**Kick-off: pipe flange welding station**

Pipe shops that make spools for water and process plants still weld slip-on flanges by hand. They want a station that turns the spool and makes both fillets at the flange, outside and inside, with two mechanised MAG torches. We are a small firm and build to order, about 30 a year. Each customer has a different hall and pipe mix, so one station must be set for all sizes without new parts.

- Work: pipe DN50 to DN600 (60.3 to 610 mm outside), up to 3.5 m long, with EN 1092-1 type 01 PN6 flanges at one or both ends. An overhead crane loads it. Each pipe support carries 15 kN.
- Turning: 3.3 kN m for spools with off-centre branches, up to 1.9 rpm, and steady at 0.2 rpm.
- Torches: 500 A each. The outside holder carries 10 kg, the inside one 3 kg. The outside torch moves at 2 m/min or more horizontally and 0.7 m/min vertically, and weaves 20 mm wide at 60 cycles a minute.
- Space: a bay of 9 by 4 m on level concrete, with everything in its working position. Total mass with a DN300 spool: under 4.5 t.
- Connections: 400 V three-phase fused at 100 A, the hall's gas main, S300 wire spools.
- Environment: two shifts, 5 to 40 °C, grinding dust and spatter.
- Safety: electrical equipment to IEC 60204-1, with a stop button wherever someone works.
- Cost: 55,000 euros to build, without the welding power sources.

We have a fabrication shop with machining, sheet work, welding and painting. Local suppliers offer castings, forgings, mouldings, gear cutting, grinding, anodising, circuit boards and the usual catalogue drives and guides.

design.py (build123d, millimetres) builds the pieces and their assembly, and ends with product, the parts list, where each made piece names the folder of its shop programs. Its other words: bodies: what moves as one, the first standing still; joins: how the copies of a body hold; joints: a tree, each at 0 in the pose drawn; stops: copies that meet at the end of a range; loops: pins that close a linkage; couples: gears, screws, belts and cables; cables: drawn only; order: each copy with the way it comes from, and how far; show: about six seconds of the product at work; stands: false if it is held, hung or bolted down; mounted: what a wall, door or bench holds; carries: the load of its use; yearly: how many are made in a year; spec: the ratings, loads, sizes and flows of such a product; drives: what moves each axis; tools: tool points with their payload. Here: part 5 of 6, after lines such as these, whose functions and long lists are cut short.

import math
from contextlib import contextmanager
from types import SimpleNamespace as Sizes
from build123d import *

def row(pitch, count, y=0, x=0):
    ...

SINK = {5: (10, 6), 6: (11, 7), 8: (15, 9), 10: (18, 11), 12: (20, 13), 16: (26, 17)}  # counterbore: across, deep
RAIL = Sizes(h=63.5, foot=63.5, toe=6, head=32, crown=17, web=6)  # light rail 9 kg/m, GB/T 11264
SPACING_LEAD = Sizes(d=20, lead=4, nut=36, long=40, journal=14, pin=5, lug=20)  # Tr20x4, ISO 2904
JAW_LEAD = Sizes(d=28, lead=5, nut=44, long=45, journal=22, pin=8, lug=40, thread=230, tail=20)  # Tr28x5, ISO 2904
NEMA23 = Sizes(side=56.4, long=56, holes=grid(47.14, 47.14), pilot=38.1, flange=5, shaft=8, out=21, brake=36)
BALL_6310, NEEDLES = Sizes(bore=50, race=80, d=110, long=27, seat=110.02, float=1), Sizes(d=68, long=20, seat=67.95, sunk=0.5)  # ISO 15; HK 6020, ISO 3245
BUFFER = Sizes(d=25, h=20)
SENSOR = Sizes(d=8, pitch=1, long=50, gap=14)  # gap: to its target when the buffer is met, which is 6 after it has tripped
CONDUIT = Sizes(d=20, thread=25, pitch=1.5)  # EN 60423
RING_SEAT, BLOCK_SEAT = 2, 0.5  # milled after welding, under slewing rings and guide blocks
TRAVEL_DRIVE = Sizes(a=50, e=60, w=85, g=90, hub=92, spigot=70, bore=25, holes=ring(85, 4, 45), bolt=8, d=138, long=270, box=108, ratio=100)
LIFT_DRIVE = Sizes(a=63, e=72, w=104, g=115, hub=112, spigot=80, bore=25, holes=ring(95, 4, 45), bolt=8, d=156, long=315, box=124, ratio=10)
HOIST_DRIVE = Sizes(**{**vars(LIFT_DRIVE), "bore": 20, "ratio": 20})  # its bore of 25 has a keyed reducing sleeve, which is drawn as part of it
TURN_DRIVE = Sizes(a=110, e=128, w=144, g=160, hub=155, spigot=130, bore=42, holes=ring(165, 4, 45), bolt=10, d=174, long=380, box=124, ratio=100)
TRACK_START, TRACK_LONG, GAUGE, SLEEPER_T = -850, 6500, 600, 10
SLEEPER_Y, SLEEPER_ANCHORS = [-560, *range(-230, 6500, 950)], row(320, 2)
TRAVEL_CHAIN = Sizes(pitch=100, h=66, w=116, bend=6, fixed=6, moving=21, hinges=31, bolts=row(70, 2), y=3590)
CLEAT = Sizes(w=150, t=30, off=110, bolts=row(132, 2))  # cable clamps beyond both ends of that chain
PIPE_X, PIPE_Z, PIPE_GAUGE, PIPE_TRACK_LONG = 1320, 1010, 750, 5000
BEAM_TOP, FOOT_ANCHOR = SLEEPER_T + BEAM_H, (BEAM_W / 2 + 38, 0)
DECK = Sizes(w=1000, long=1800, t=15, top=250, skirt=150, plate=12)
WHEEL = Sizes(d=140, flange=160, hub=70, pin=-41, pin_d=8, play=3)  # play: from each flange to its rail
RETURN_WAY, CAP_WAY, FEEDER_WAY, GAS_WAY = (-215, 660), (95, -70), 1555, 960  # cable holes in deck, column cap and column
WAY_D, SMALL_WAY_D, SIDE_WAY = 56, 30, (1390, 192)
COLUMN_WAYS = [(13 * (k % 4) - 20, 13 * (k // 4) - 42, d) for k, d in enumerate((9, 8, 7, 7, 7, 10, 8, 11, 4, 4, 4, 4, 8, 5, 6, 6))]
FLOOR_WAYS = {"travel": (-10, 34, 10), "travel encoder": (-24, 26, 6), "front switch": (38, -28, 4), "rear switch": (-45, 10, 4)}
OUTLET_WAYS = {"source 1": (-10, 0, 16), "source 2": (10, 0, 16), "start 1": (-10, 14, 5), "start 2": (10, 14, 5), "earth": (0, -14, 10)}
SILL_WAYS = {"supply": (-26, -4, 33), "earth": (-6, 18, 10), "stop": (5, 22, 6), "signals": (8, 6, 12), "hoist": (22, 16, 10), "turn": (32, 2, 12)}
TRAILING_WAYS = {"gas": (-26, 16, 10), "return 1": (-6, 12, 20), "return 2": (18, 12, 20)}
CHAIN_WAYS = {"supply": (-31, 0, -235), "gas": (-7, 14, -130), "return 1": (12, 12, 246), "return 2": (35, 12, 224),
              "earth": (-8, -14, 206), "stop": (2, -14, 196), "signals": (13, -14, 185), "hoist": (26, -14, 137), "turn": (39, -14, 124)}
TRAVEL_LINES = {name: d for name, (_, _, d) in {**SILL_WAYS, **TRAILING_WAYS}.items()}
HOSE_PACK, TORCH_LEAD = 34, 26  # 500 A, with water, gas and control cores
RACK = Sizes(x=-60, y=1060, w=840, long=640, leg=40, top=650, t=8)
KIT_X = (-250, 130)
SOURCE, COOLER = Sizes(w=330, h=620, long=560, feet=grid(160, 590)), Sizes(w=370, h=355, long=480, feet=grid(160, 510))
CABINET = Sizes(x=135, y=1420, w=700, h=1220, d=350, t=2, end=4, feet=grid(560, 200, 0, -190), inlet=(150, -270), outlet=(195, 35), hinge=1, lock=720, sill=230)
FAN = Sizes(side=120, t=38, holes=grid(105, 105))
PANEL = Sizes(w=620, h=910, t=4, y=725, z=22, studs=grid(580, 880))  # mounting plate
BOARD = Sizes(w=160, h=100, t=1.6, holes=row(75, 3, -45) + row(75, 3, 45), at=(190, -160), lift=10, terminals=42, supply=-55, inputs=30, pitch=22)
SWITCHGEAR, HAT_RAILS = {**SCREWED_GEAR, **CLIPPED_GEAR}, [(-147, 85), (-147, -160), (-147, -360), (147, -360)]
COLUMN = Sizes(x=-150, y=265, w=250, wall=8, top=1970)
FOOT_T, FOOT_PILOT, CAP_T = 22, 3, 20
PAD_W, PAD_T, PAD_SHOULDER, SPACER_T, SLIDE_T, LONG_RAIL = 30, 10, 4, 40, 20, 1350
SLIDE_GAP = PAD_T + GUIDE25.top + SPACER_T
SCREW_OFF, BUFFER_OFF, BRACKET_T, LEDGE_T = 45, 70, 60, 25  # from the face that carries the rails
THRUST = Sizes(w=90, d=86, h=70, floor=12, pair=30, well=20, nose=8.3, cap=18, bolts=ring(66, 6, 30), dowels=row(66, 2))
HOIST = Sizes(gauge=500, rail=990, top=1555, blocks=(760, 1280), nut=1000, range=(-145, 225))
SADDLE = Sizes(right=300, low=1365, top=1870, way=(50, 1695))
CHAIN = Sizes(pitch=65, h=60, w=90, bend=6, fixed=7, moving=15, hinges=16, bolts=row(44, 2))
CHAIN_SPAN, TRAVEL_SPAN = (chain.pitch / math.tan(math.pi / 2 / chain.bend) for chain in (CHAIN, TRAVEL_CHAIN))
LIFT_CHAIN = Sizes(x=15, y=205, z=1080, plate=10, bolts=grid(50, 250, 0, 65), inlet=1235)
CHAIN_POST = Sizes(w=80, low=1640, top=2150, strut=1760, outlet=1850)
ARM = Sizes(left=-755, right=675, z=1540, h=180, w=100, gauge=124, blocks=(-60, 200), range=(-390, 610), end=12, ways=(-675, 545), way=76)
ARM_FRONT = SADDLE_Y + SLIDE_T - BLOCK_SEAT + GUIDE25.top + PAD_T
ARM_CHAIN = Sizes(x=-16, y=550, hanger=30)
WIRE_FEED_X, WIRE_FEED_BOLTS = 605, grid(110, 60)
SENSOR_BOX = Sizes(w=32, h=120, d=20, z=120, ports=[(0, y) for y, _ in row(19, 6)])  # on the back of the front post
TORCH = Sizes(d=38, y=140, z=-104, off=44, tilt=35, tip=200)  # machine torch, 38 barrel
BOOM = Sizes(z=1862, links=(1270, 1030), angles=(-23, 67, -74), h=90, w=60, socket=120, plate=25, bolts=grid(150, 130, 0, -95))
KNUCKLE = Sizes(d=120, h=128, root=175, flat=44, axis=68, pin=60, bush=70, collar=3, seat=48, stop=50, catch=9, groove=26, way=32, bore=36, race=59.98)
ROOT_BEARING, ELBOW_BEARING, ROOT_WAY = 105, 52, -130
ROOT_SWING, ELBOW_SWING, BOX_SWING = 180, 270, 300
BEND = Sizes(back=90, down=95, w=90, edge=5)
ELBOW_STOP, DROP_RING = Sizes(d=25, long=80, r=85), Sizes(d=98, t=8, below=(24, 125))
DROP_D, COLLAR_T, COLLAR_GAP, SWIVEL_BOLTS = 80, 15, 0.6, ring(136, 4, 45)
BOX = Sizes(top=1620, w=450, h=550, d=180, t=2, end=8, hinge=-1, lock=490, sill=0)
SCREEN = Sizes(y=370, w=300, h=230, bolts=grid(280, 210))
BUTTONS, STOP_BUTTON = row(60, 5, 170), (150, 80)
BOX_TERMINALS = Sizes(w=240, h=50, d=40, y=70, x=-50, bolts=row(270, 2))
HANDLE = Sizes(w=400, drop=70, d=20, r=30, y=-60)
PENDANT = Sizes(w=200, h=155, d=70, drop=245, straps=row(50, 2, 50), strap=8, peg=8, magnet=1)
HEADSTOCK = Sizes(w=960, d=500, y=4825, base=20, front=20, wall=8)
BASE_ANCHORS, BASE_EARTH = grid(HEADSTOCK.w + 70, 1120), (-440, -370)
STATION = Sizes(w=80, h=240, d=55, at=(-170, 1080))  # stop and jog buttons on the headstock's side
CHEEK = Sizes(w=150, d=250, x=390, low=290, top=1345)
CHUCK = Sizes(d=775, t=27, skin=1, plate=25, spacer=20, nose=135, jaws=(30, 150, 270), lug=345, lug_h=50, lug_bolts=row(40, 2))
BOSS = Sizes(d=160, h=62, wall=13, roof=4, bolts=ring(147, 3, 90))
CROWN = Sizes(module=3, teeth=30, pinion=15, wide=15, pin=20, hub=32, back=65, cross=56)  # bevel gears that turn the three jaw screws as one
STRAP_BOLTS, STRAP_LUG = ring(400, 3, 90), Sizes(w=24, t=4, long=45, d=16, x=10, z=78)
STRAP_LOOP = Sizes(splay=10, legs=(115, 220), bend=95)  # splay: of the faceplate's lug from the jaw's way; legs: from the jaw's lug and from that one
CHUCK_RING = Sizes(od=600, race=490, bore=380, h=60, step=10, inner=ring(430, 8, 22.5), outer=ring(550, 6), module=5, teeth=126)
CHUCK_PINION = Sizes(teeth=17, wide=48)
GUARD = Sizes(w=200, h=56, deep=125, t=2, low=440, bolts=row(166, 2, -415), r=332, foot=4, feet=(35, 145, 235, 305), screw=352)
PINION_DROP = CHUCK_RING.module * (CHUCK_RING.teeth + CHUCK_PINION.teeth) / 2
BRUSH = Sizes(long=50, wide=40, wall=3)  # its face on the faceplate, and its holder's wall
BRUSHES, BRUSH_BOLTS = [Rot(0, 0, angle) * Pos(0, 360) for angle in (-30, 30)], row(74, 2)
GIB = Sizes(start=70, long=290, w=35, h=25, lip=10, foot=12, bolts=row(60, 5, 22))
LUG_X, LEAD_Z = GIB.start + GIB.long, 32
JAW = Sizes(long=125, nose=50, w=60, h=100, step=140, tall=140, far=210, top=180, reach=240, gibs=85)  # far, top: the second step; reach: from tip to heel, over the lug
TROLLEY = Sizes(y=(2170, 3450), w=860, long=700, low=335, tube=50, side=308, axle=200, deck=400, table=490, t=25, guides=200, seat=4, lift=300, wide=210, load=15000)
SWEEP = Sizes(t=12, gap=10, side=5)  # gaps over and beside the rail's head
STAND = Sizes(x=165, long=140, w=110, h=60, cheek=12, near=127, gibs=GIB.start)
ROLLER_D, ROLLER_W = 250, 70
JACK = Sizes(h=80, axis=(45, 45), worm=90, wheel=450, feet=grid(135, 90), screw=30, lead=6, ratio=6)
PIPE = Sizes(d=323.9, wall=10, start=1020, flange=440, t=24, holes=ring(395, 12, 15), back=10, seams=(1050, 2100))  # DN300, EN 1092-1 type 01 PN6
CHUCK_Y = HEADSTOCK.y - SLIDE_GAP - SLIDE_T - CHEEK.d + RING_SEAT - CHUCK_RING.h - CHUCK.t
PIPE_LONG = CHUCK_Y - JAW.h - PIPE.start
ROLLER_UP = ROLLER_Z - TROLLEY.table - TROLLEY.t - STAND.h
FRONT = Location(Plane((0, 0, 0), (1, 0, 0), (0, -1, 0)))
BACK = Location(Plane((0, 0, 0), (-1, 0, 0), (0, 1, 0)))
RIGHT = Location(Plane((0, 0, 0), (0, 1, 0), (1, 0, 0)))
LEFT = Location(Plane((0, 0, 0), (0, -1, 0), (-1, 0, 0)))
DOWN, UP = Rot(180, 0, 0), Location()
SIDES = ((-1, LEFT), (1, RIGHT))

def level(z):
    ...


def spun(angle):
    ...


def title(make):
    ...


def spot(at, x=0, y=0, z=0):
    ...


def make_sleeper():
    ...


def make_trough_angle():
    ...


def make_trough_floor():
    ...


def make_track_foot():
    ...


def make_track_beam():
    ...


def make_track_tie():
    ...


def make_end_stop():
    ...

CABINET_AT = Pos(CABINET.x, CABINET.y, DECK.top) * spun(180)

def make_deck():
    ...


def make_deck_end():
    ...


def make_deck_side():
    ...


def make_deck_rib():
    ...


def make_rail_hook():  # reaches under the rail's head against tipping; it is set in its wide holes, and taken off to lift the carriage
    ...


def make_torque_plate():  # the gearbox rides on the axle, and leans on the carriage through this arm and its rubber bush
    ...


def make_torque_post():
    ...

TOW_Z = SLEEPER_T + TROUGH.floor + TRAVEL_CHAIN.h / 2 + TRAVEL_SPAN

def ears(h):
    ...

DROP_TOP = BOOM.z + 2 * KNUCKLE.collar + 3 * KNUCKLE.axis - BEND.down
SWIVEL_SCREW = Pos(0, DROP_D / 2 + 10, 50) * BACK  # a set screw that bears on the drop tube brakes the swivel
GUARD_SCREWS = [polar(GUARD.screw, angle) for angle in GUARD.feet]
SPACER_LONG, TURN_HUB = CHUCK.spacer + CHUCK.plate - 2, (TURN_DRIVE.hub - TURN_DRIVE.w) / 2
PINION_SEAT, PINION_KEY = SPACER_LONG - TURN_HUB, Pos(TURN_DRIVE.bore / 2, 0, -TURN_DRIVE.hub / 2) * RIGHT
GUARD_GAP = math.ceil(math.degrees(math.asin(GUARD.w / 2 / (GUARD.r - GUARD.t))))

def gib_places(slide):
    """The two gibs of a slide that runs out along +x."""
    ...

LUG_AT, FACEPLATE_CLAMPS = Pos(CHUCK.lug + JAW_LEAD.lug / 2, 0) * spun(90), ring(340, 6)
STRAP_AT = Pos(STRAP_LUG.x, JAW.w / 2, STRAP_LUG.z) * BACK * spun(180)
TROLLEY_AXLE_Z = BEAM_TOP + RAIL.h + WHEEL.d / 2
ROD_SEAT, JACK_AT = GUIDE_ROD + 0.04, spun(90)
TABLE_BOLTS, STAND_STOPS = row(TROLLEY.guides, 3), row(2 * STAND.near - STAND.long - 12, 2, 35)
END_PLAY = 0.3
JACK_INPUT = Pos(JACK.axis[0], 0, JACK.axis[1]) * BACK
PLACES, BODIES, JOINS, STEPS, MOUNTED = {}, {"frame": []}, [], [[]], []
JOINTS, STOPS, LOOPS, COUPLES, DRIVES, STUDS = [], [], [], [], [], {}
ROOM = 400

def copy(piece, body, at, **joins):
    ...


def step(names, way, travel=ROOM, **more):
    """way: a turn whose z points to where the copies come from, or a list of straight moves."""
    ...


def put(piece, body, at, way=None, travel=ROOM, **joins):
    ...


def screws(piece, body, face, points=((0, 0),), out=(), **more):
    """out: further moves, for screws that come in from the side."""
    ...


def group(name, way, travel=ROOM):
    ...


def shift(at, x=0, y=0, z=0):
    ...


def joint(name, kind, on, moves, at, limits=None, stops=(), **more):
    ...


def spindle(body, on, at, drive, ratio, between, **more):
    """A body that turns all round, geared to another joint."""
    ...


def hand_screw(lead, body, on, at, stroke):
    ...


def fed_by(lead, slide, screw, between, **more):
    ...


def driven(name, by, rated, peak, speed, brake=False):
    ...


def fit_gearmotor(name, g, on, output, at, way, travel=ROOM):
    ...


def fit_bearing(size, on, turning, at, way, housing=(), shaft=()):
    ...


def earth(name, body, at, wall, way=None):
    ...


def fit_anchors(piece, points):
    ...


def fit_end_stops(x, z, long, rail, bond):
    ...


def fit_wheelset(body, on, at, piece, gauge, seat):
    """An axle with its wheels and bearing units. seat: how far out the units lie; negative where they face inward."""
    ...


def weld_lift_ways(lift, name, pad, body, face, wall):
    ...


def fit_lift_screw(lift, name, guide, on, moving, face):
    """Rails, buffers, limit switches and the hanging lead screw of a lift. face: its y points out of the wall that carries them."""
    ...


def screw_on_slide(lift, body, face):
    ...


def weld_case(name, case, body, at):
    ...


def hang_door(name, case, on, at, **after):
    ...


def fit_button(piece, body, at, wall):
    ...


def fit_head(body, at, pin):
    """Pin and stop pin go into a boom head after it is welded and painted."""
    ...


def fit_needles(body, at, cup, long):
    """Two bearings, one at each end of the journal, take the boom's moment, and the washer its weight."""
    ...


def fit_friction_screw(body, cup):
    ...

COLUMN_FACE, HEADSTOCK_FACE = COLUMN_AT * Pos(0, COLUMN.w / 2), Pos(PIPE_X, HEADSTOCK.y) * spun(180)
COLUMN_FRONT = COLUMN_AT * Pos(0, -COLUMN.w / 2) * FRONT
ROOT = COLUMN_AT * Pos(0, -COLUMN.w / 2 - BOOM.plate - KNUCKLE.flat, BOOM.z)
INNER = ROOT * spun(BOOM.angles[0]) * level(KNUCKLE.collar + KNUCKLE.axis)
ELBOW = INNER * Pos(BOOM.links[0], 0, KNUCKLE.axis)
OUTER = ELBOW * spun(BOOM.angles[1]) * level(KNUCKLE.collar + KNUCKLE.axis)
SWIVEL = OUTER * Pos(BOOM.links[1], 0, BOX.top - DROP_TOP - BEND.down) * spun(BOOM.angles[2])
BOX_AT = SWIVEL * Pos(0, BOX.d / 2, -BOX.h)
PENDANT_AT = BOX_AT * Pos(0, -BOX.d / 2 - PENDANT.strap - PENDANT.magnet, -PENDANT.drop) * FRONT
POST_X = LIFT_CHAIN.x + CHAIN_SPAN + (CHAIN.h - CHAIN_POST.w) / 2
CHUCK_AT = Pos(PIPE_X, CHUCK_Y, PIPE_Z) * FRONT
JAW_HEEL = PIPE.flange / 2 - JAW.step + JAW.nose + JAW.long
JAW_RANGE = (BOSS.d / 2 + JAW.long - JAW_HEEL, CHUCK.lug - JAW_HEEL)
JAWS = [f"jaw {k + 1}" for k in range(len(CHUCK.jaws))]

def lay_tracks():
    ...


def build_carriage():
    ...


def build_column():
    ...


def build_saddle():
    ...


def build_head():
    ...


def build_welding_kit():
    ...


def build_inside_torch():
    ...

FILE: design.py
def build_boom():
    root_cup, elbow_cup = ROOT * spun(90) * DOWN, ELBOW * spun(180) * DOWN
    with group("boom bracket", FRONT):
        wall = put("Boom plate", "column", COLUMN_FRONT * Pos(0, BOOM.z))
        cup = put("Root cup", "column", root_cup, FRONT, weld=wall)
    screws("Screw M12x45", "column", COLUMN_FRONT * Pos(0, BOOM.z, BOOM.plate), BOOM.bolts)
    fit_needles("column", root_cup, cup, ROOT_BEARING)
    body = "inner boom"
    with group(body, [[0, 0, ROOT_BEARING + 5], [0, -ROOM, 0]]):
        head = put("Boom head", body, INNER * level(-KNUCKLE.axis))
        tube = put("Inner boom", body, INNER * RIGHT * level(KNUCKLE.flat), weld=head)
        socket = put("Boom socket", body, INNER * RIGHT * Pos(0, 1, BOOM.links[0] - KNUCKLE.flat - BOOM.socket), weld=tube)
        next_cup = put("Elbow cup", body, elbow_cup, INNER * RIGHT, weld=socket)
        fit_needles(body, elbow_cup, next_cup, ELBOW_BEARING)
        pin, stop = fit_head(body, INNER * level(-KNUCKLE.axis), "Root pin")
    straight = -90 - BOOM.angles[0]
    joint("boom root", "hinge", "column", body, ROOT, (straight - ROOT_SWING / 2, straight + ROOT_SWING / 2), [(stop, cup)] * 2,
          holds_by=[fit_friction_screw("column", root_cup), pin], after={"boom elbow": -BOOM.angles[1]})
    body, cup = "outer boom", next_cup
    with group(body, UP):
        head = put("Boom head", body, OUTER * level(-KNUCKLE.axis))
        socket = put("Boom socket", body, OUTER * RIGHT * Pos(0, 1, KNUCKLE.flat), weld=head)
        put("Elbow stop", body, OUTER * Pos(ELBOW_STOP.r, 0, -BOOM.h / 2 - 4) * DOWN, weld=socket)
        tube = put("Outer boom", body, OUTER * RIGHT * level(KNUCKLE.flat), weld=socket)
        bend = put("Boom bend", body, OUTER * Pos(BOOM.links[1], 0) * FRONT, OUTER * RIGHT, weld=tube)
        with group("drop", DOWN):
            collar = put("Drop collar", body, SWIVEL * level(COLLAR_GAP))
            drop = put("Drop tube", body, SWIVEL * level(COLLAR_T + COLLAR_GAP), weld=[collar, bend])
            put("Swivel bell", "control box", SWIVEL)
            for z in reversed(DROP_RING.below):
                put("Drop ring", body, SWIVEL * level(DROP_TOP - BOX.top - z), weld=drop)
        pin, stop = fit_head(body, OUTER * level(-KNUCKLE.axis), "Elbow pin")
        put("Conduit gland", body, OUTER * Pos(BOOM.links[1], 0) * FRONT * level(BEND.w / 2), travel=60)
    joint("boom elbow", "hinge", "inner boom", body, ELBOW, (-BOOM.angles[1] - ELBOW_SWING / 2, ELBOW_SWING / 2 - BOOM.angles[1]), [(stop, cup)] * 2,
          holds_by=[fit_friction_screw("inner boom", elbow_cup), pin], after={"boom root": straight})
    body, face = "control box", BOX_AT * FRONT
    with group(body, DOWN, 100):
        shell, floor, roof = weld_case("Box", BOX, body, BOX_AT)
        strip_at = face * Pos(BOX_TERMINALS.x, BOX_TERMINALS.y, PANEL.z)
        step([copy("Panel boss", body, strip_at * Pos(x, y, BOX.t - PANEL.z), weld=shell) for x, y in BOX_TERMINALS.bolts], face)
        for x, _ in PENDANT.straps:
            put("Pendant strap", body, BOX_AT * Pos(x, -BOX.d / 2) * FRONT, DOWN, weld=floor)
        stop = put("Swivel pin", body, SWIVEL * Pos(KNUCKLE.stop, 0, -BOX.end), press=roof)
        put("Box handle", body, BOX_AT * Pos(0, HANDLE.y - BOX.d / 2), DOWN)
        screws("Screw M8x20", body, BOX_AT * Pos(0, HANDLE.y - BOX.d / 2, BOX.end), row(HANDLE.w, 2), [[0, 0, 100], shift(face, z=ROOM)])
        put("Box terminals", body, strip_at)
        screws("Screw M6x12", body, strip_at * level(2), BOX_TERMINALS.bolts)
        put("Screen", body, face * Pos(0, SCREEN.y) * DOWN)
        screws("Screw M4x10", body, face * Pos(0, SCREEN.y, BOX.t), SCREEN.bolts)
        for point in (*BUTTONS, STOP_BUTTON):
            fit_button("Stop button" if point == STOP_BUTTON else "Push button", body, face * Pos(*point) * DOWN, BOX.t)
    for x, y in SWIVEL_BOLTS:
        screws("Screw M6x30", body, SWIVEL * level(COLLAR_T + 9), [(x, y)], [shift(SWIVEL, 4 * x, 4 * y)])
    joint("box swivel", "hinge", "outer boom", body, SWIVEL, (-BOX_SWING / 2, BOX_SWING / 2), [(stop, collar)] * 2, holds_by=[*screws("Set screw M8x10", body, SWIVEL * SWIVEL_SCREW), drop])
    hang_door("Box", BOX, body, BOX_AT, **{"boom elbow": -BOOM.angles[1]})
    put("Pendant", "pendant", PENDANT_AT)
    joint("pendant", "slide", body, "pendant", PENDANT_AT * Pos(*PENDANT.straps[0]), (0, 20), loose=True)  # it hangs on its pegs, and is taken to the seam


def fit_gibs(body, at, slide):
    for gib in gib_places(slide):
        put("Gib", body, at * gib, [shift(at, z=130), shift(at * gib, y=ROOM)])
        screws("Screw M8x40", body, at * gib * level(GIB.h), GIB.bolts)


def pin_on(piece, body, at, shaft, pin="Hub pin"):
    hub = put(piece, body, at, travel=40)
    put(pin, body, at * level(15) * BACK, travel=40, press=[hub, shaft])


def build_chuck():
    """A spanner on any hexagon moves all three jaws alike, through the crown wheel, so that they centre the work."""
    body, apex, pinions = "chuck", CHUCK_AT * level(LEAD_Z), []
    with group(body, FRONT):
        faceplate = put("Faceplate", body, CHUCK_AT * level(-CHUCK.t))
        put("Crown pin", body, CHUCK_AT * level(1 - CHUCK.t), press=faceplate)
        crown = put("Crown wheel", "crown wheel", apex * spun(CHUCK.jaws[0]) * DOWN, FRONT)
        for name, angle in zip(JAWS, CHUCK.jaws):
            way, turning = CHUCK_AT * spun(angle), f"{name} screw"
            line, jaw_at = way * level(LEAD_Z) * RIGHT, way * Pos(JAW_HEEL - JAW.long / 2, 0)
            put("Dowel", body, way * LUG_AT * level(-10), press=faceplate)
            with group(name, FRONT):
                jaw = put("Jaw", name, jaw_at)
                screw, nut = step([copy("Jaw screw", turning, line * level(CHUCK.lug)), copy("Jaw nut", name, line * level(JAW_HEEL - JAW_LEAD.long), press=jaw)], line)
                pinions.append(put("Bevel pinion", turning, line, line * DOWN, 100))
                put("Jaw pin", turning, line * level(CROWN.cross) * FRONT, travel=60, press=[pinions[-1], screw])
                lug = put("Jaw lug", body, way * LUG_AT, line, 100)
                pin_on("Jaw hexagon", turning, line * level(CHUCK.lug + JAW_LEAD.lug + END_PLAY), screw, "Jaw pin")
            screws("Screw M10x65", body, way * LUG_AT * level(CHUCK.lug_h), CHUCK.lug_bolts)
            fit_gibs(body, way, JAW)
            joint(name, "slide", body, name, line * level(JAW_HEEL), JAW_RANGE, [(jaw, "Chuck boss-1"), (jaw, lug)])
            hand_screw(JAW_LEAD, turning, body, line * level(CHUCK.lug), JAW_RANGE)
            fed_by(JAW_LEAD, name, turning, (nut, screw))
        put("Chuck boss", body, CHUCK_AT)
        screws("Screw M6x80", body, CHUCK_AT * level(BOSS.h), BOSS.bolts)
        for name, jaw_at, angle, (x, y) in zip(JAWS, PLACES["Jaw"], CHUCK.jaws, STRAP_BOLTS):
            for on, at in ((name, jaw_at * STRAP_AT), (body, CHUCK_AT * Pos(x, y, CHUCK.skin) * spun(angle + STRAP_LOOP.splay))):
                put("Cable lug", on, at, travel=60)
                screws("Bolt M10x20", on, at * level(STRAP_LUG.t))
    screws("Screw M16x50", body, CHUCK_AT * level(CHUCK.skin), CHUCK_RING.outer)
    spindle("crown wheel", body, CHUCK_AT, f"{JAWS[0]} screw", CROWN.pinion / CROWN.teeth, (crown, pinions[0]))
    for name, pinion in zip(JAWS[1:], pinions[1:]):
        COUPLES.append({"follows": f"{name} screw", "drive": "crown wheel", "ratio": CROWN.teeth / CROWN.pinion, "between": [pinion, crown]})


def build_headstock():
    face, foot = HEADSTOCK_FACE, Pos(PIPE_X, HEADSTOCK.y, HEADSTOCK.base)
    base_at = Pos(PIPE_X, HEADSTOCK.y - 55)
    base = put("Headstock base", "frame", base_at)
    MOUNTED.append(base)
    fit_anchors("Base anchor", [spot(base_at, x, y)[:2] for x, y in BASE_ANCHORS])
    earth("Headstock", "frame", base_at * Pos(*BASE_EARTH, HEADSTOCK.base), base)
    front = put("Headstock front", "frame", foot * BACK, UP, weld=base)
    sides = [put("Headstock side", "frame", foot * Pos(s * (HEADSTOCK.w / 2 - HEADSTOCK.wall), (HEADSTOCK.d + HEADSTOCK.front - HEADSTOCK.wall) / 2) * side, BACK, 600, weld=[base, front]) for s, side in SIDES]
    back = put("Headstock back", "frame", foot * Pos(0, HEADSTOCK.d) * FRONT, BACK, weld=[base, *sides])
    put("Headstock roof", "frame", face * level(HOIST.top), weld=[front, back, *sides])
    weld_lift_ways(HOIST, "Hoist", "Hoist pad", "frame", face, front)
    station_at = PLACES["Headstock side"][1] * Pos(*STATION.at, HEADSTOCK.wall)
    put("Chuck station", "frame", station_at)
    screws("Screw M4x10", "frame", station_at * level(3), ears(STATION.h))
    body = "chuck slide"
    top, buffers = fit_lift_screw(HOIST, "Hoist", "Hoist guide", "frame", body, face)
    motor = fit_gearmotor("Hoist", HOIST_DRIVE, "frame", "hoist screw", top * level(HOIST_DRIVE.w / 2), UP)
    screws("Screw M8x100", "frame", top * level(-THRUST.h - CAP_T) * DOWN, HOIST_DRIVE.holes)
    joint("hoist", "slide", "frame", body, face * Pos(0, SCREW_OFF, HOIST.nut), HOIST.range, [("Hoist spacer-1", b) for b in buffers])
    driven("hoist", motor, 20000, 30000, 7, True)  # 80 N m at 70 rpm on a lead of 6, at 35 % efficiency; the inverter's torque limit is set to what the thrust bearings bear
    ring_at = CHUCK_AT * level(-CHUCK.t - CHUCK_RING.h)
    front_at = ring_at * level(RING_SEAT)
    spacer_at = front_at * Pos(0, -PINION_DROP, -CHUCK.plate - CHUCK.spacer) * spun(-90)
    shoulder = spacer_at * level(TURN_HUB)
    with group(body, FRONT):
        wall = put("Hoist plate", body, face * Pos(0, SLIDE_GAP) * BACK)
        for x, _ in row(HOIST.gauge, 2):
            put("Hoist spacer", body, face * Pos(x, SLIDE_GAP, sum(HOIST.blocks) / 2) * FRONT, weld=wall)
        cheeks = []
        for x, y in row(2 * CHEEK.x, 2, SLIDE_GAP + SLIDE_T + CHEEK.d / 2):
            cheeks.append(put("Chuck cheek", body, face * Pos(x, y, CHEEK.low), FRONT, weld=wall))
            put("Cheek cap", body, face * Pos(x, y, CHEEK.top), weld=cheeks[-1])
        carrier = put("Bearing plate", body, front_at * level(-CHUCK.plate), weld=cheeks)
        guard = put("Pinion guard", body, front_at * Pos(0, -GUARD.low) * BACK, FRONT, weld=carrier)
        step([copy("Guard lug", body, front_at * Pos(x, y, GUARD.h - 6), weld=guard) for x, y in GUARD.bolts], FRONT)
    screw_on_slide(HOIST, body, face)
    put("Gearbox spacer", body, spacer_at, [[0, CHUCK.plate, 0], [0, 0, 900]])
    motor = fit_gearmotor("Turn", TURN_DRIVE, body, "chuck pinion", spacer_at * DOWN * level(TURN_DRIVE.w / 2), [[0, TURN_HUB + 0.3, 0], [0, 0, 900]])
    screws("Bolt M10x60", body, front_at * Pos(0, -PINION_DROP), TURN_DRIVE.holes)
    with group("chuck pinion", FRONT):  # its bearing is pressed on at the bench, with the pinion's face on the anvil
        pinion = put("Chuck pinion", "chuck pinion", shoulder)
        fit_bearing(6310, body, "chuck pinion", spacer_at * level(SPACER_LONG - BALL_6310.long), BACK, shaft=pinion)
        put("Pinion key", "chuck pinion", shoulder * PINION_KEY, travel=60, press=pinion)
    put("Shaft washer", "chuck pinion", shoulder * DOWN * level(TURN_DRIVE.hub), [[0, 10, 0], [0, 0, 800], [0, -700, 0]])
    screws("Screw M12x30", "chuck pinion", shoulder * DOWN * level(TURN_DRIVE.hub + 6), out=[[0, 0, 800], [0, -700, 0]])
    _, wheel = step([copy("Chuck inner", body, ring_at), copy("Chuck gear", "chuck", ring_at)], FRONT)
    screws("Screw M16x55", body, ring_at * level(CHUCK_RING.h - CHUCK_RING.step - SINK[16][1]), CHUCK_RING.inner)
    with group("ring guard", FRONT):
        hoop = put("Ring guard", body, front_at * spun(GUARD_GAP - 90) * FRONT)
        step([copy("Guard foot", body, front_at * spun(angle) * Pos(GUARD.screw, 0), weld=hoop) for angle in GUARD.feet], BACK)
    screws("Screw M6x16", body, front_at * level(GUARD.foot), GUARD_SCREWS)
    put("Guard cover", body, front_at * level(GUARD.h))
    screws("Screw M5x8", body, front_at * level(GUARD.h + GUARD.t), GUARD.bolts)
    for brush in BRUSHES:
        put("Earth brush", body, front_at * brush)
        screws("Screw M6x16", body, front_at * brush * level(6), BRUSH_BOLTS)
    build_chuck()
    joint("turn", "hinge", body, "chuck", ring_at * level(CHUCK_RING.h / 2))
    spindle("chuck pinion", body, shoulder, "turn", -CHUCK_RING.teeth / CHUCK_PINION.teeth, (pinion, wheel))
    driven("turn", motor, 3300, 6000, 11.3, True)  # 460 N m at 14 rpm, 17 to 126 teeth: 1.9 rpm


def build_trolley(number, at):
    body, table, top = f"trolley {number}", f"support lift {number}", at * level(TROLLEY.table + TROLLEY.t)
    deck_at, line = at * level(TROLLEY.deck), top * level(LEAD_Z)
    with group(body, UP):
        deck = put("Trolley deck", body, deck_at * level(-20))
        sides = [put("Trolley side", body, at * Pos(s * TROLLEY.side, 0, TROLLEY_AXLE_Z) * side, weld=deck) for s, side in SIDES]
        for y, _ in row(TROLLEY.long - TROLLEY.tube, 2):
            beam = put("Trolley beam", body, at * Pos(-TROLLEY.w / 2, y, TROLLEY.low + 50) * RIGHT, UP, weld=sides)
            for x, _ in row(PIPE_GAUGE, 2):
                put("Rail sweep", body, at * Pos(x, y, TROLLEY.low) * FRONT, DOWN, weld=beam)
        tread = at * Pos(PIPE_GAUGE / 2, TROLLEY.axle, TROLLEY_AXLE_Z + WHEEL.d / 2)
        put("Screw lug", body, deck_at * Pos(SPACING_LEAD.lug / 2 - TROLLEY.side - DECK.plate / 2, JACK.axis[0], JACK.axis[1] - LEAD_Z) * LEFT, UP, weld=sides[0])
        put("Brake lug", body, tread * level(14), weld=sides[1])
        for y, end in ((-TROLLEY.axle, "front"), (TROLLEY.axle, "rear")):
            wheel = fit_wheelset(f"{body} {end} axle", body, at * Pos(0, y, TROLLEY_AXLE_Z), "Trolley axle", PIPE_GAUGE, -TROLLEY.side)
            spindle(f"{body} {end} axle", body, at * Pos(0, y, TROLLEY_AXLE_Z) * LEFT, body, None, (wheel, "Trolley rail-2"), friction=True)
        knob = put("Star knob", body, tread, travel=150)
        bushes = [put("Guide bush", body, deck_at * Pos(x, 0), press=deck) for x, _ in row(2 * TROLLEY.guides, 2)]
        worm_body, under, input_at = f"jack worm {number}", at * level(TROLLEY.table), deck_at * JACK_AT * JACK_INPUT
        housing, ram, worm, jack_nut = step([copy("Jack housing", body, deck_at * JACK_AT), copy("Jack spindle", table, under), copy("Jack worm", worm_body, input_at),
                                        copy("Jack worm wheel", f"jack nut {number}", deck_at)], UP, 450)
        screws("Screw M10x30", body, deck_at * JACK_AT * level(15), JACK.feet)
        coupling = put("Jack coupling", worm_body, input_at * level(JACK.worm), [shift(input_at, z=32), [0, 0, ROOM]])
        shaft = put("Jack shaft", worm_body, input_at * level(JACK.worm))
        for z, end in ((-15, worm), (15, shaft)):
            put("Hub pin", worm_body, input_at * level(JACK.worm + z) * BACK, travel=60, press=[coupling, end])
        pin_on("Jack wheel", worm_body, input_at * level(JACK.wheel), shaft)
        step([copy("Guide rod", table, under * Pos(x, 0, TROLLEY.seat)) for x, _ in row(2 * TROLLEY.guides, 2)], UP, 450)
        with group(table, UP):
            board = put("Trolley table", table, under)
            lug = put("Screw lug", table, top * Pos(LUG_X, 0) * RIGHT, UP, weld=board)
            for side in (FRONT, BACK):
                put("Table rib", table, under * level(TROLLEY.t / 2) * side * level(TROLLEY.wide / 2), weld=board)
        screws("Screw M12x30", table, top * level(-SINK[12][1]), TABLE_BOLTS)
        spacing, turning, stands = f"roller spacing {number}", f"spacing screw {number}", []
        with group(spacing, [[-55, 0, 0], [0, 0, ROOM]]):
            screw = put("Spacing screw", turning, line * RIGHT * level(LUG_X))
            for stand, way in ((spacing, UP), (f"left stand {number}", spun(180))):
                base_at, roller = top * way * Pos(STAND.x, 0), f"roller {2 * number - 1 + len(stands)}"
                axle_at = base_at * level(STAND.h + ROLLER_UP) * way * FRONT
                with group(f"stand of {roller}", way * RIGHT):
                    base = put("Stand base", stand, base_at)
                    for side in (FRONT, BACK):
                        put("Stand cheek", stand, base_at * level(STAND.h) * side * level(ROLLER_W / 2), UP, weld=base)
                    nut = put("Spacing nut", stand, base_at * level(LEAD_Z) * RIGHT * level(STAND.long / 2 - SPACING_LEAD.long), press=base)
                    step([copy("Roller", roller, axle_at), copy("Roller sleeve", stand, axle_at)], UP)
                    screws("Bolt M20x120", stand, axle_at * level(ROLLER_W / 2 + STAND.cheek))
                    put("Nut M20", stand, axle_at * DOWN * level(ROLLER_W / 2 + STAND.cheek), travel=60)
                joint(roller, "hinge", stand, roller, axle_at)
                stands.append((stand, way, base, nut))
        pins = step([copy("Stop pin", table, top * Pos(x, y, -18), press=board) for x, y in reversed(STAND_STOPS)], [[0, 0, 70], [0, ROOM, 0]])
        for angle in (0, 180):
            fit_gibs(table, top * spun(angle), STAND)
        pin_on("Handwheel", turning, line * RIGHT * level(LUG_X + SPACING_LEAD.lug + END_PLAY), screw)
    joint(table, "slide", body, table, deck_at, (0, TROLLEY.lift), [(board, bushes[0]), (ram, housing)], holds_by=[housing, ram])
    spindle(f"jack nut {number}", body, deck_at * level(JACK.axis[1]), table, -360 / JACK.lead, (jack_nut, ram), unit=True)
    spindle(worm_body, body, input_at, f"jack nut {number}", JACK.ratio, (worm, jack_nut), unit=True)
    limits = (STAND.near - STAND.x, LUG_X - STAND.long / 2 - STAND.x)
    hand_screw(SPACING_LEAD, turning, table, line * RIGHT * level(LUG_X), limits)
    for (stand, way, base, nut), pin in zip(stands, pins):
        joint(stand, "slide", table, stand, line * way * RIGHT * level(STAND.x), limits, [(base, pin), (base, lug)][:1 + (way is UP)])
        fed_by(SPACING_LEAD, stand, turning, (nut, screw), left=way is not UP)
    return [knob, wheel]


def build_pipe_line():
    brakes = {k: build_trolley(k + 1, Pos(PIPE_X, TROLLEY.y[k])) for k in (1, 0)}
    front, rear = [fit_end_stops(x, BEAM_TOP, PIPE_TRACK_LONG, f"Trolley rail-{k + 1}", x < PIPE_X) for k, (x, _) in enumerate(row(PIPE_GAUGE, 2, x=PIPE_X))][0]
    nose, gap, meet = (TROLLEY.long - TROLLEY.tube + SWEEP.t) / 2 + BUFFER.h, TROLLEY.y[1] - TROLLEY.y[0] - TROLLEY.long, ("Trolley beam-1", "Trolley beam-4")
    runs = [((TRACK_START + nose - TROLLEY.y[0], gap), [("Rail sweep-5", front), meet]), ((-gap, TRACK_START + PIPE_TRACK_LONG - nose - TROLLEY.y[1]), [meet, ("Rail sweep-3", rear)])]
    for k, (limits, stops) in enumerate(runs):
        joint(f"trolley {k + 1}", "slide", "frame", f"trolley {k + 1}", Pos(PIPE_X, TROLLEY.y[k], BEAM_TOP + RAIL.h) * BACK, limits, stops, after={"inside arm": -90}, holds_by=brakes[k], lifts_off=True)


def load_pipe():
    at = Pos(PIPE_X, PIPE.start, PIPE_Z) * BACK
    step([copy("Pipe", "work", at * level(PIPE.back)), *[copy("Pipe flange", "work", at * level(z)) for z in (0, PIPE_LONG - PIPE.t)]], [[0, -60, 0], [0, 0, 1600]])
    turns = -360 * JAW_RANGE[1] / JAW_LEAD.lead
    opened = {**{jaw: JAW_RANGE[1] for jaw in JAWS}, **{f"{jaw} screw": turns for jaw in JAWS}, "crown wheel": turns * CROWN.pinion / CROWN.teeth}
    joint("loading", "slide", "chuck", "work", Pos(PIPE_X, CHUCK_Y - JAW.h, PIPE_Z), (0, 800), loose=True, after=opened)  # the jaws grip the work, and a crane takes it out when they are open


lay_tracks()
build_headstock()
build_pipe_line()
build_carriage()
build_column()
build_saddle()
build_welding_kit()
TORCH_AT = build_head()
INSIDE_TORCH_AT = build_inside_torch()
build_boom()
load_pipe()

# ================================================================ cables
# 400 V three-phase, 85 A, fused at 100 A in the hall: 5 x 35 mm2 through the travel chain to the main switch, and 25 mm2 singles to the terminal strip, all with insulation for 90 degrees.
# From there short 10 mm2 feeds go to the breakers: one of 40 A for each power source (35 A), and one of 16 A for the drives, with two contactors in series (2.5 mm2).
# Inverters, 4.1 A each with brake output: travel 1.1 A, lift 1.9 A, hoist 1.9 A, turn 3.5 A; each cable carries its motor and brake.
# Each of these motors has an encoder, on a counter of the controller; an axis is homed on its limit switch.
# 230 V from phase to neutral, on 10 A breakers: servo drive (arm motor 2.8 A, 8.4 A peak, encoder in the same cable) and both supplies. Each cooler is fed by its power source.
# 48 V, 10 A: three stepper drivers, 2.8 A each, with a cable to each fine slide's motor.
# 24 V, 10 A: controller, safety relay, screen, buttons, pendant, encoders, limit switches, fan, brake relay, and the relay board, which starts arcs and feeders and drives the gas valves.
# The brake relay, on an output of the controller, lifts the fine height's brake (0.4 A) through a cable of its own.
# To the controller: the travel's and the lift's switches and encoders directly; the arm's two limit switches and the three home switches through the sensor box;
# screen (RS-485), buttons and pendant through the box's terminals; the hoist's switches, the encoders of hoist and chuck and the jog buttons through the chuck station's terminals.
# The stop buttons on box, pendant, cabinet and chuck station open both channels of the safety relay, through cables of their own:
# the contactors drop, the brakes close, brake relay and relay board go dead, and the controller is told.
# Earth, 25 mm2: from the terminal strip's bar to studs on the cabinet, the deck and the headstock, and on to both tracks. Straps go to the doors; the box and each motor have a core in their cable.
# Welding, 500 A a torch: source plus, hose pack, feeder, torch; work, the jaws' bare faces, a 70 mm2 strap from each jaw, faceplate, a brush and a return cable for each source, source minus.
# Gas: the hall's main, travel chain, column, gas block; one valve to the inside feeder, the other through both chains to the feeder on the arm; on to the torches.
CABLES = []
BODY_OF = {name: body for body, names in BODIES.items() for name in names}
CHAIN_LINKS = len(PLACES["Chain link"]) // 2
HANGING, EARTH = 400, "green plastic"  # corners so wide that they run into each other


def cable(d, *runs, bend=0, finish="black rubber"):
    """runs: a body, then the corners that are fast to it. A corner is rounded over its fourth number, over bend, or over four diameters."""
    points, through = [(run[0], Vector(*p[:3]), [*p[3:], bend or 4 * d][0]) for run in runs for p in run[1:]], []
    for k, ((first, a, start), (second, b, end)) in enumerate(zip(points, points[1:])):
        way, long = (b - a).normalized(), (b - a).length
        start, end = start * (k > 0), end * (k < len(points) - 2)
        stops = [(first, a + way * start), (second, b - way * end)] if long > start + end + d else [(first if end else second, a + way * long * start / (start + end))]
        through += [[body, [round(v, 1) for v in p], [round(v, 3) for v in way]] for body, p in stops]
    CABLES.append({"d": d, "finish": finish, "through": through})


def on(name, *points):
    """A run in the coordinates of a copy."""
    piece, _, number = name.rpartition("-")
    return BODY_OF[name], *[(*spot(PLACES[piece][int(number) - 1], *p[:3]), *p[3:]) for p in points]


def backward(run):
    return run[0], *run[:0:-1]


def terminal(name, side, x=0, out=200):
    """From the upper (1) or lower (-1) terminals of a piece of switchgear to the wiring space behind the door."""
    _, h, deep, _ = SWITCHGEAR[name.rpartition("-")[0]]
    return on(name, (x, side * 0.43 * h, 0.7 * deep), (x, side * 0.43 * h, out))


def relay_output(channel):
    return on("Relay board-1", *[((channel - 3.5) * BOARD.pitch, y - BOARD.h / 2, z) for y, z in ((3, 6), (-35, 6), (-35, 190))])


def terminal_box(name, g, x=0):
    return on(name, *[(x, g.box + out, (0.62 * g.long + 45) / 2) for out in (45, 0)])


def switch_lead(number):
    return on(f"Limit switch-{number}", (0, 0, -SENSOR.long), (0, 0, -SENSOR.long - 25))


def encoder_lead(name, g, x=0, y=0):
    """Into the motor's cowl, from the side x, y."""
    return on(name, *[(x * r, y * r, 0.62 * g.long + 36) for r in (g.d / 2 + 35, g.d / 2)])


def stud_lead(name, out=40):
    return on(STUDS[name], (0, 0, 16), (0, 0, out))


def sensor_port(number):
    return on("Sensor box-1", *[(*SENSOR_BOX.ports[number], SENSOR_BOX.d + z) for z in (35, 8)])

def box_terminal(x):
    return on("Box terminals-1", *[(x, BOX_TERMINALS.h / 2 + y, BOX_TERMINALS.d - 10) for y in (35, 0)])


def station_lead(x, end=-1):
    return on("Chuck station-1", *[(x, end * (STATION.h / 2 + y), STATION.d / 2) for y in (80, 0)])


def through_floor(way, z):
    x, y, _ = Vector(spot(CABINET_AT, *CABINET.inlet)) + way[:2]
    return "carriage", (x, y, 400), (x, y, z, 3 * way[2])


def through_outlet(name, *depths):
    x, z, _ = OUTLET_WAYS[name]
    return [(CABINET.x - CABINET.outlet[0] + x, y, DECK.top + CABINET.outlet[1] + z) for y in depths]


def into_column(lane, z):
    """Through the cabinet's floor, the ribs' windows and the slewing ring, and up to that height."""
    x, y, _ = COLUMN_WAYS[lane]
    foot = (COLUMN.x + x, COLUMN.y - 42 - y)
    return through_floor(COLUMN_WAYS[lane], 172 - y), ("carriage", (foot[0], 1150, 172 - y), (*foot, 172 - y)), ("column", (*foot, z))


def through_chain(first, side, high=0):
    return [on(f"Chain link-{k + 1}", (CHAIN.pitch / 2, high, side)) for k in range(first, first + CHAIN_LINKS)]


def column_to_saddle(side, high=0):
    y, inlet, outlet = LIFT_CHAIN.y + side, LIFT_CHAIN.inlet + high, CHAIN_POST.outlet + high
    return (("column", (-90, y, 1100), (-90, y, inlet), (LIFT_CHAIN.x + 8, y, inlet)), *through_chain(0, -side, high),
            ("saddle", (POST_X + 10, y, 1660), *[(POST_X + side, *p) for p in ((LIFT_CHAIN.y - 10 - high, 1760), (LIFT_CHAIN.y - 10 - high, outlet), (300, outlet))]))


def up_to_saddle(lane):
    return *into_column(lane, 900), *column_to_saddle(*{12: (-6, -11), 13: (6, -11)}.get(lane, (9 * lane - 18, 0)))


def saddle_to_arm(side):
    (x, z), y = SADDLE.way, ARM_CHAIN.y + side
    return ("saddle", (x + side, 400, z), (x + side, y, z)), *through_chain(CHAIN_LINKS, side), ("arm", (540, y, 1930), (560, y - 30, 1930))


def through_travel_chain(name):
    """Out of the carriage, from clamp to clamp through the chain, and round into its lane beside the trough."""
    (x, inside, lane), d = CHAIN_WAYS[name], TRAVEL_LINES[name]
    top, low, floor, clamp = TOW_Z - inside, TOW_Z - TRAVEL_SPAN + inside, SLEEPER_T + d / 2, TRAVEL_CHAIN.y - CLEAT.off
    if name in SILL_WAYS:
        side, high, _ = SILL_WAYS[name]
        out = (side, 1640, TOW_Z + high), (side, 1820, TOW_Z + high, 30), (x, 1920, top, 30)
    else:
        side, high, _ = TRAILING_WAYS[name]
        out = *[(side, y, DECK.top - DECK.skirt / 2 + high, r) for y, r in ((1750, 30), (1885, 75))], (x, 1885, top, 75)
    links = [on(f"Travel link-{k}", (TRAVEL_CHAIN.pitch / 2, inside, x, TRAVEL_CHAIN.pitch)) for k in range(len(PLACES["Travel link"]), 0, -1)]
    r = abs(lane - x) / 2
    return ("carriage", *out), *links, ("frame", (x, clamp - 45 - r, low, r), (lane, clamp - 45 - r, floor, r))


def to_hall(name):
    return *through_travel_chain(name), ("frame", (CHAIN_WAYS[name][2], SLEEPER_Y[-1] + 200, SLEEPER_T + TRAVEL_LINES[name] / 2))


def to_headstock(name, riser, *points):
    """Round the track's end and across the headstock's base as far as x = riser."""
    lane, r = CHAIN_WAYS[name][2], TRAVEL_LINES[name] / 2
    return *through_travel_chain(name), ("frame", (lane, 6030 - lane, SLEEPER_T + r), (810 - lane, 6030 - lane, r), *[(x, 4810 - lane, HEADSTOCK.base + r + 1) for x in (810 - lane, riser)], *points)


def earth_strap(name):
    """It hangs in a loop that lets the door swing."""
    start, end = stud_lead(name), stud_lead(f"{name} door")
    cable(4, start, *[(body, (x, y, z - 100)) for body, _, (x, y, z) in (start, end)], backward(end), finish=EARTH)


def wire_cabinet():
    cable(TRAVEL_LINES["supply"], on("Main switch block-1", (15, -45, -60), (15, -300, -60)), ("carriage", (425, 1640, TOW_Z)), *to_hall("supply"), bend=105)
    for k in range(5):
        cable(10, on("Main switch block-1", (-22, -45, 12 * k - 82), (-22, -250, 12 * k - 82)), backward(terminal("Terminal strip-1", 1, -20 - 12 * k, 235)))
    cable(10, terminal("Terminal strip-1", -1, 70, 150), backward(stud_lead("Cabinet", 80)), finish=EARTH)
    cable(10, terminal("Terminal strip-1", -1, 55, 80), ("carriage", *through_outlet("earth", 1526, 1375)), on(STUDS["Deck"], (60, 0, 8), (5, 0, 8)), finish=EARTH)
    earth_strap("Cabinet")
    cable(5, on("Stop button-1", (0, 0, -45), (0, 0, -70)), backward(terminal("Safety relay-1", 1, 7)))
    cable(4, terminal("Supply 24V-1", -1, 20, 245), ("carriage", (-100, 1690, 560), (-155, 1690, 560)), on("Cabinet fan-1", (-290, -70, 5), (-290, 30, 5), (-FAN.side / 2, 30, 5)))
    inverters, drivers = [f"Inverter-{k}" for k in range(1, 5)], [f"Stepper driver-{k}" for k in range(1, 4)]
    links = [(16, "Terminal strip-1", ["Breaker-1"]), (12, "Breaker-1", ["Contactor-1"]), (12, "Contactor-1", ["Contactor-2"]), (12, "Contactor-2", inverters),
             (8, "Breaker-1", ["Supply 24V-1"]), (8, "Contactor-2", ["Servo drive-1", "Supply 48V-1"]), (7, "Supply 48V-1", drivers), (7, "Supply 24V-1", ["Controller-1", "Safety relay-1"]),
             (5, "Safety relay-1", ["Contactor-1", "Contactor-2", "Brake relay-1"]), (5, "Controller-1", ["Safety relay-1", "Brake relay-1", "Servo drive-1", *inverters, *drivers])]
    for k, (d, source, load) in enumerate((d, source, load) for d, source, loads in links for load in loads):
        x, out = 4 * (k % 4) - 6, 180 + 6 * (k % 11)
        cable(d, terminal(source, -1, x, out), backward(terminal(load, 1, x, out)), finish="grey plastic")
    for source, x in (("Safety relay-1", BOARD.supply), ("Controller-1", BOARD.inputs)):
        cable(5, terminal(source, 1, 0, 130), on("Relay board-1", (x, BOARD.h / 2 + 20, 120), (x, BOARD.h / 2 + 20, 5), (x, BOARD.h / 2 - 3, 5)), finish="grey plastic")
    for k, x in enumerate(KIT_X):
        breaker, unit, cooler = (f"{piece}-{k + 1}" for piece in ("Source breaker", "Power source", "Cooler"))
        feed, start, back = through_outlet(f"source {k + 1}", 1555, 1375), through_outlet(f"start {k + 1}", 1600, 1396), RACK.y + SOURCE.long / 2
        cable(16, terminal("Terminal strip-1", 1, 30 + 30 * k, 150 - 25 * k), backward(terminal(breaker, 1, 0, 150 - 25 * k)), bend=50)
        cable(16, terminal(breaker, -1, 0, 110), ("carriage", *feed, (feed[0][0], 1402, 600), (x, 1402, 760), (x, 1402, 900), (x, back, 900)), bend=50)
        cable(5, relay_output(1 + 5 * k), ("carriage", *start, (start[0][0], 1415, 620), (x + 60, 1412, 1000), (x + 60, back, 1000)))
        for d, dx, z, finish in ((8, 100, 60, "black rubber"), (10, -55, 40, "blue rubber"), (10, 55, 40, "red rubber")):  # the cooler's supply, and its water to and fro
            cable(d, on(unit, (dx, SOURCE.long / 2, z), (dx, 342, z)), on(cooler, (dx, 342, 300), (dx, COOLER.long / 2, 300)), finish=finish)


def wire_carriage():
    for name, source, y, end in (("travel", terminal("Inverter-1", -1), 8, on("Travel motor-1", (-110, 85, 106), (-38, 85, 106))),
                                 ("travel encoder", terminal("Controller-1", -1, -50), -8, encoder_lead("Travel motor-1", TRAVEL_DRIVE, -1))):
        way = FLOOR_WAYS[name]
        cable(way[2], source, through_floor(way, SIDE_WAY[1] + y), ("carriage", (-235, 1700, SIDE_WAY[1] + y), *[(x, SIDE_WAY[0], SIDE_WAY[1] + y) for x in (-235, -386)]), end)
    cable(4, terminal("Controller-1", -1, -100), through_floor(FLOOR_WAYS["front switch"], 200), ("carriage", (-10, 1100, 195), (-10, 340, 195), (150, 69, 145)), backward(switch_lead(3)))
    cable(4, terminal("Controller-1", -1, -90), through_floor(FLOOR_WAYS["rear switch"], 145), backward(switch_lead(4)))


def wire_headstock():
    cable(10, terminal("Inverter-3", -1), *to_headstock("hoist", 810, (810, 4900, 26), (810, 4900, 1866)), terminal_box("Hoist motor-1", HOIST_DRIVE))
    x, belly = 1570, 4330  # the turn motor's cable lies in a loop that follows the hoist
    cable(12, terminal("Inverter-4", -1), *to_headstock("turn", x, (x, belly, 27, HANGING)), ("chuck slide", (x, belly, 330, HANGING), (x, 4670, 330)), on("Turn motor-1", (140, 103, 140), (48, 103, 140)))
    for name, source, x in (("signals", terminal("Controller-1", -1, -30), 26), ("stop", terminal("Safety relay-1", -1, 6), 13)):
        lead = station_lead(x)
        cable(TRAVEL_LINES[name], source, *to_headstock(name, lead[1][0], (*lead[1][:2], 27)), lead)
    right = station_lead(0)[1][0]
    cable(4, switch_lead(1), ("frame", (right, 4761, 496)), station_lead(-12))
    cable(4, switch_lead(2), ("frame", (1091, 4960, 1600), (right, 4960, 1600)), station_lead(25, 1))
    cable(6, backward(encoder_lead("Hoist motor-1", HOIST_DRIVE, 0, 1)), ("frame", (right, 4886, 1810)), station_lead(-25, 1))
    cable(6, backward(station_lead(-25)), ("frame", (right, 4886, 40), (right, 4700, 40), (1350, 4700, 40, HANGING)), ("chuck slide", (1350, 4690, 330, HANGING), (1590, 4690, 330, 100)),
          on("Turn motor-1", (160, 103, 272)), encoder_lead("Turn motor-1", TURN_DRIVE, 1))
    cable(10, terminal("Terminal strip-1", -1, 40), *to_headstock("earth", 880), on(STUDS["Headstock"], (0, 60, 8), (0, 5, 8)), finish=EARTH)
    cable(10, on(STUDS["Headstock"], (0, -5, 8), (0, -60, 8)), backward(stud_lead("Trolley rail-1", 70)), finish=EARTH)
    cable(10, on(STUDS["Headstock"], (-5, 0, 8), (-160, 0, 8)), ("frame", (480, 4400, 5), (480, 5735, 5)), backward(stud_lead("Carriage rail-2", 70)), finish=EARTH)
    for k, side, riser, x in ((1, -11, 1050, 1520), (2, 11, 1080, 1120)):
        y = 4810 - CHAIN_WAYS[f"return {k}"][2]
        way = to_headstock(f"return {k}", 950, (1400, y, 31, HANGING))  # it lies in a loop that follows the hoist
        cable(20, on(f"Power source-{k}", (110, -302, 70), (110, -400, 70)),
              ("carriage", *[(RETURN_WAY[0] + side, RETURN_WAY[1], z) for z in (400, 165)], (side - 205, 900, 170), (side - 205, 1400, 178), (side - 150, 1580, 178)), *way,
              ("chuck slide", (1400, y, 330, HANGING), (riser, y, 330, 120), (riser, y, 1430), *[(x, y, 1430)] * (k == 1), (x, 4430, 1430)), on(f"Earth brush-{k}", (0, BRUSH.wide / 2 + BRUSH.wall, 35)))
    for k in range(len(JAWS)):  # each strap lies in a U that rolls with its jaw's stroke
        jaw, plate_end = (on(f"Cable lug-{2 * k + n}", *[(STRAP_LUG.long + x, 0, STRAP_LUG.d / 2 + 1) for x in (0, leg)]) for n, leg in enumerate(STRAP_LOOP.legs, 1))
        cable(STRAP_LUG.d, jaw, backward(plate_end), bend=STRAP_LOOP.bend)


def wire_column():
    x, y = COLUMN.x + CAP_WAY[0], COLUMN.y + CAP_WAY[1]
    cable(10, terminal("Inverter-2", -1), *into_column(5, 1500), ("column", (x, y - 6, 1800), (x, y - 6, 2040), (x, 152, 2125), (-150, 134, 2170)), on("Lift motor-1", (-95, 103, 120), (-43, 103, 120)), bend=60)
    cable(6, terminal("Controller-1", -1, -60), *into_column(14, 1500), ("column", (x, y + 7, 1800), (x, y + 7, 2050), (x, 220, 2250), (-400, 220, 2250)), encoder_lead("Lift motor-1", LIFT_DRIVE, -1), bend=60)
    for number, dx in ((5, 7), (6, -7)):
        riser = [(-12, 400, 551), (-12, 340, 551), (-12, 340, 2030)] * (number == 5) or [(-22, 400, 2039)]
        cable(4, terminal("Controller-1", -1, 10 * number - 130), *into_column(number + 3, 1500), ("column", (x + dx, y + 6, 1800), (x + dx, y + 6, 2010), (dx - 18, 250, 2020), *riser[::-1]), backward(switch_lead(number)))
    cable(8, relay_output(5), *into_column(6, 1300), ("column", (COLUMN.x, 230, FEEDER_WAY), (COLUMN.x, 90, FEEDER_WAY)), on("Inside feeder-1", (0, 135, 35)))
    for k, dx in enumerate((-3, 3)):
        x, z = COLUMN.x + dx, FEEDER_WAY + 6.5
        cable(4, relay_output(3 + k), *into_column(10 + k, 1300), ("column", (x, 230, z), (x, 115 - dx, z), (COLUMN.x - 96, 115 - dx, z)), on("Gas block-1", (-96, 0, 10 + dx), (-48, 0, 10 + dx)))
    inlet, outlet = [(on("Gas block-1", (x, -60, 45)), ("column", (COLUMN.x + x, 80, GAS_WAY), (COLUMN.x + x, 205, GAS_WAY))) for x in (-6, 6)]
    cable(10, *inlet, ("column", (-100, 280, 860)), ("carriage", (-100, 280, 199), (-100, 1100, 199), (-110, 1650, 170)), *to_hall("gas"), finish="blue rubber")
    cable(8, *outlet, *column_to_saddle(0, 12), *saddle_to_arm(0), ("arm", (560, 450, 1930), (585, 470, 2095)), on("Wire feeder-1", (-20, -38, 25)))
    cable(8, on("Gas block-1", (20, 60, 60)), on("Inside feeder-1", (20, -135, 60)), finish="clear")
    cable(4, on("Spool cover-2", (220, 115, 65), (360, 115, 65)), on("Inside feeder-1", (-72, -135, 128)), bend=HANGING, finish="grey plastic")  # the live welding wire, in its liner
    cable(HOSE_PACK, on("Inside feeder-1", (70, -135, 88)), ("column", (-80, 40, 1000), (-20, 90, 780), (110, 120, 690), (190, 120, 800), (175, 120, 1250), (175, 380, 1250)),
          on("Power source-2", (-110, -520, 70), (-110, -302, 70)), bend=HANGING)
    cable(TORCH_LEAD, on("Inside feeder-1", (-72, 135, 128)), ("column", (-222, -10, 1650), (-20, 50, 1690), (76, 110, 1400), (190, 110, 1280), (190, 330, 1300), (441, 400, 1420), (600, 420, 1200)),
          ("inside arm", (570, 615, 830), (800, 615, 830), (870, 580, 930), (915, 470, 900)), on("Inside torch-1", (0, 0, -170), (0, 0, -90)), bend=HANGING)


def wire_arm():
    cable(9, terminal("Servo drive-1", -1), *up_to_saddle(0), ("saddle", (90, 290, 1720), (30, 280, 1440), (107, 280, 1440)), on("Arm encoder-1", (0, -28, 10)), bend=45)
    chains = lambda lane, side: (*up_to_saddle(lane), *saddle_to_arm(side))
    cable(8, relay_output(2), *chains(1, -10), ("arm", (620, 510, 1930), (620, 510, 2290)), on("Wire feeder-1", (15, -28, 220)))
    cable(7, terminal("Stepper driver-1", -1), *chains(2, 10), ("arm", (741, 530, 1930)), on("Braked stepper-1", (70, 0, 25), (NEMA23.side / 2, 0, 25)))
    cable(5, terminal("Brake relay-1", -1), *chains(13, -18), ("arm", (741, 520, 1940)), on("Braked stepper-1", (55, 0, 75), (24, 0, 75)))
    cable(8, terminal("Controller-1", -1, -20), *chains(12, 19)[:-1], ("arm", (555, ARM_CHAIN.y + 19, 1930), (560, 665, 1930)), on("Sensor box-1", (0, 150, 12), (0, SENSOR_BOX.h / 2, 12)))
    for k in (2, 3):  # each hangs in a loop that is longer than the way to its motor at full reach
        cable(7, terminal(f"Stepper driver-{k}", -1), *up_to_saddle(k + 1), ("saddle", (350, 310 - 5 * k, 1740, 100)),
              ("arm", (440, 20 - 20 * k, 1440, HANGING), (780, 20 - 20 * k, 1440, HANGING), (830, 200, 1950 - 50 * k, HANGING)), on(f"Stepper-{k - 1}", (0, 0, 150), (0, 0, NEMA23.long)))
    cable(4, switch_lead(7), ("arm", (-790, 655, 1610), (560, 655, 1610), (560, 705, 1797)), sensor_port(5))
    cable(4, switch_lead(8), ("arm", (790, 500, 1440), (625, 500, 1440), (590, 705, 1440), (590, 705, 1778)), sensor_port(4))
    cable(4, switch_lead(9), ("arm", (690, 700, 1420), (690, 705, 1702)), sensor_port(0))
    for number in (10, 11):  # with slack for the fine slides
        cable(4, switch_lead(number), ("fine height", (850, 900, 1480, HANGING)), ("arm", (740, 740, 1480, HANGING), (700, 705, 1530 + 19 * number)), sensor_port(number - 9))
    # The hose pack, with welding current, feeder power and water, runs inside the arm. It uses the rear holes, which the saddle never passes, not the front ones
    (tail, nose), inside, behind = ARM.ways, ARM_FRONT + 26, ARM_FRONT + ARM.w + 98
    cable(HOSE_PACK, on("Power source-1", (-110, -302, 70), (-110, -410, 70, 105)), ("carriage", (-560, 670, 700), (-520, 830, 270), (-620, 610, 270)),
          ("arm", (tail - 50, behind, 1000), (tail - 80, behind, ARM.z, 110), (tail + 60, inside, ARM.z, 60), (nose - 60, inside, ARM.z, 60), (nose + 80, behind, ARM.z, 110), (WIRE_FEED_X + 25, behind, 2160, 105)),
          on("Wire feeder-1", (25, 38, 90)), bend=HANGING)
    cable(TORCH_LEAD, on("Wire feeder-1", (62, 0, 75), (330, 0, 75)), ("fine height", (1190, 1000, 2000)), on("Torch-1", (0, 0, 320), (0, 0, 110)), bend=HANGING)
    cable(4, on("Spool cover-1", (220, 115, 65), (400, 115, 65)), on("Wire feeder-1", (-250, 0, 75), (-62, 0, 75)), bend=HANGING, finish="grey plastic")  # the live welding wire, in its liner


def wire_boom():
    for lane, source, y in ((7, terminal("Controller-1", -1, 20), 4), (15, terminal("Safety relay-1", -1, -6), -6)):
        cable(COLUMN_WAYS[lane][2], source, *into_column(lane, 1500), ("column", (COLUMN.x + y, COLUMN.y - 30, BOOM.z + ROOT_WAY)), on("Root cup-1", (0, y, -ROOT_WAY)), on("Boom head-1", (0, y, KNUCKLE.axis)),
              on("Elbow cup-1", (0, y, KNUCKLE.axis)), on("Boom head-2", (0, y, KNUCKLE.axis)), on("Boom bend-1", (0, 0, -y)), on("Box roof-1", (y, -BOX.d / 2, -340)), box_terminal(80 + y), bend=35)
    for k, name in enumerate([*[f"Push button-{n + 1}" for n in range(len(BUTTONS))], "Stop button-2"]):
        cable(4, on(name, (0, 0, -45), (0, 0, -70)), on("Box terminals-1", *[(36 * k - 70, 15, z) for z in (70, BOX_TERMINALS.d)]))
    cable(7, on("Screen-1", (-90, 60, -40), (-90, 60, -75)), box_terminal(-40))
    cable(4, on("Box terminals-1", *[(-110, 0, z) for z in (BOX_TERMINALS.d, 88)]), backward(stud_lead("Box", 60)), finish=EARTH)
    earth_strap("Box")
    cable(CONDUIT.d, on("Pendant-1", (0, -PENDANT.h / 2, PENDANT.d / 2)), ("control box", (1735, 245, 560), (1660, 200, 300), (1780, 165, 120), (2010, 120, 170), (2020, 108, 480), (1870, 80, 850), (1795, 65, 1400), (1795, 75, 1700)),
          on("Boom bend-1", (0, -140, 135), (0, 0, 135), (0, 0, BEND.w / 2 + 20)), bend=HANGING)
    cable(6, on("Boom bend-1", (0, 0, BEND.w / 2), (0, 0, 12)), on("Box roof-1", (-15, -BOX.d / 2, -340)), box_terminal(20))
    CABLES[-1]["through"][:0] = CABLES[-2]["through"]  # the pendant's lead comes up inside that conduit


wire_cabinet()
wire_carriage()
wire_headstock()
wire_column()
wire_arm()
wire_boom()


def chain_pose(name, moved, chain=CHAIN, high=CHAIN_SPAN):
    start = chain.fixed - moved / 2 / chain.pitch

    def angles(spread):
        low, high = start + (chain.bend - spread) / 2, start + (chain.bend + spread) / 2
        return [180 / spread * max(0, min(k + 1, high) - max(k, low)) for k in range(chain.hinges + 1)]

    def span(spread):
        return chain.pitch * sum(math.sin(math.radians(sum(angles(spread)[:k + 1]))) for k in range(chain.hinges + 1))

    best = angles(min((chain.bend - k / 200 for k in range(80)), key=lambda spread: abs(span(spread) - high)))
    return {f"{name} {k}": round(best[k] - 180 / chain.bend * (0 <= k - chain.fixed < chain.bend), 2) for k in range(1, chain.hinges) if not 2 <= k - chain.fixed <= 4}


def glide(start, end, steps, seconds):
    poses = [[a + (b - a) * (k + 1) / steps for a, b in zip(start, end)] for k in range(steps)]
    return [{"move": {"travel": travel, "reach": reach, "lift": lift, **chain_pose("arm chain", reach), **chain_pose("lift chain", lift), **chain_pose("travel chain", -travel, TRAVEL_CHAIN, TRAVEL_SPAN)},
             "seconds": seconds / steps, "steady": True} for travel, reach, lift in poses]


TORCH_TIP = spot(TORCH_AT, z=-TORCH.tip)
PARKED, AT_SEAM = (-450, -130, 130), (round(PIPE.start + PIPE.t + 7 - TORCH_TIP[1]), PIPE_X - TORCH_TIP[0], -195)
WELD = [{"move": {"turn": 30 * k, "weave": 4 * (-1) ** k * (k < 12), **{f"roller {n}": -30 * k * PIPE.d / ROLLER_D for n in range(1, 5)}}, "seconds": 0.2, "steady": True} for k in range(1, 13)]
PIPE_LIFTS = ("hoist", "support lift 1", "support lift 2")
SHOW = [*glide((0, 0, 0), PARKED, 4, 0.8), {"move": {"boom root": -20, "box swivel": 110, **dict.fromkeys(PIPE_LIFTS, 190)}, "seconds": 0.7},
        {"move": {"fine height": 50, "fine cross": -40, **dict.fromkeys(PIPE_LIFTS, 0)}, "seconds": 0.6},
        *glide(PARKED, AT_SEAM, 10, 1.6), {"move": {"fine height": -3, "fine cross": 0}, "seconds": 0.4}, *WELD, {"move": {"fine height": 75}, "seconds": 0.4}]


def copies(make):
    piece = make()
    return [place * piece for place in PLACES[title(make)]]


if __name__ == "__main__":
    assembly = Compound(children=[
        *copies(make_sleeper),  # Sleeper
        *copies(make_trough_angle),  # Trough angle
        *copies(make_trough_floor),  # Trough floor
        *copies(make_track_foot),  # Track foot
        *copies(make_track_beam),  # Track beam
        *copies(make_track_tie),  # Track tie
        *copies(make_end_stop),  # End stop
        *copies(make_deck),  # Deck
        *copies(make_deck_end),  # Deck end
        *copies(make_deck_side),  # Deck side
        *copies(make_deck_rib),  # Deck rib
        *copies(make_rail_hook),  # Rail hook
        *copies(make_torque_plate),  # Torque plate
        *copies(make_torque_post),  # Torque post
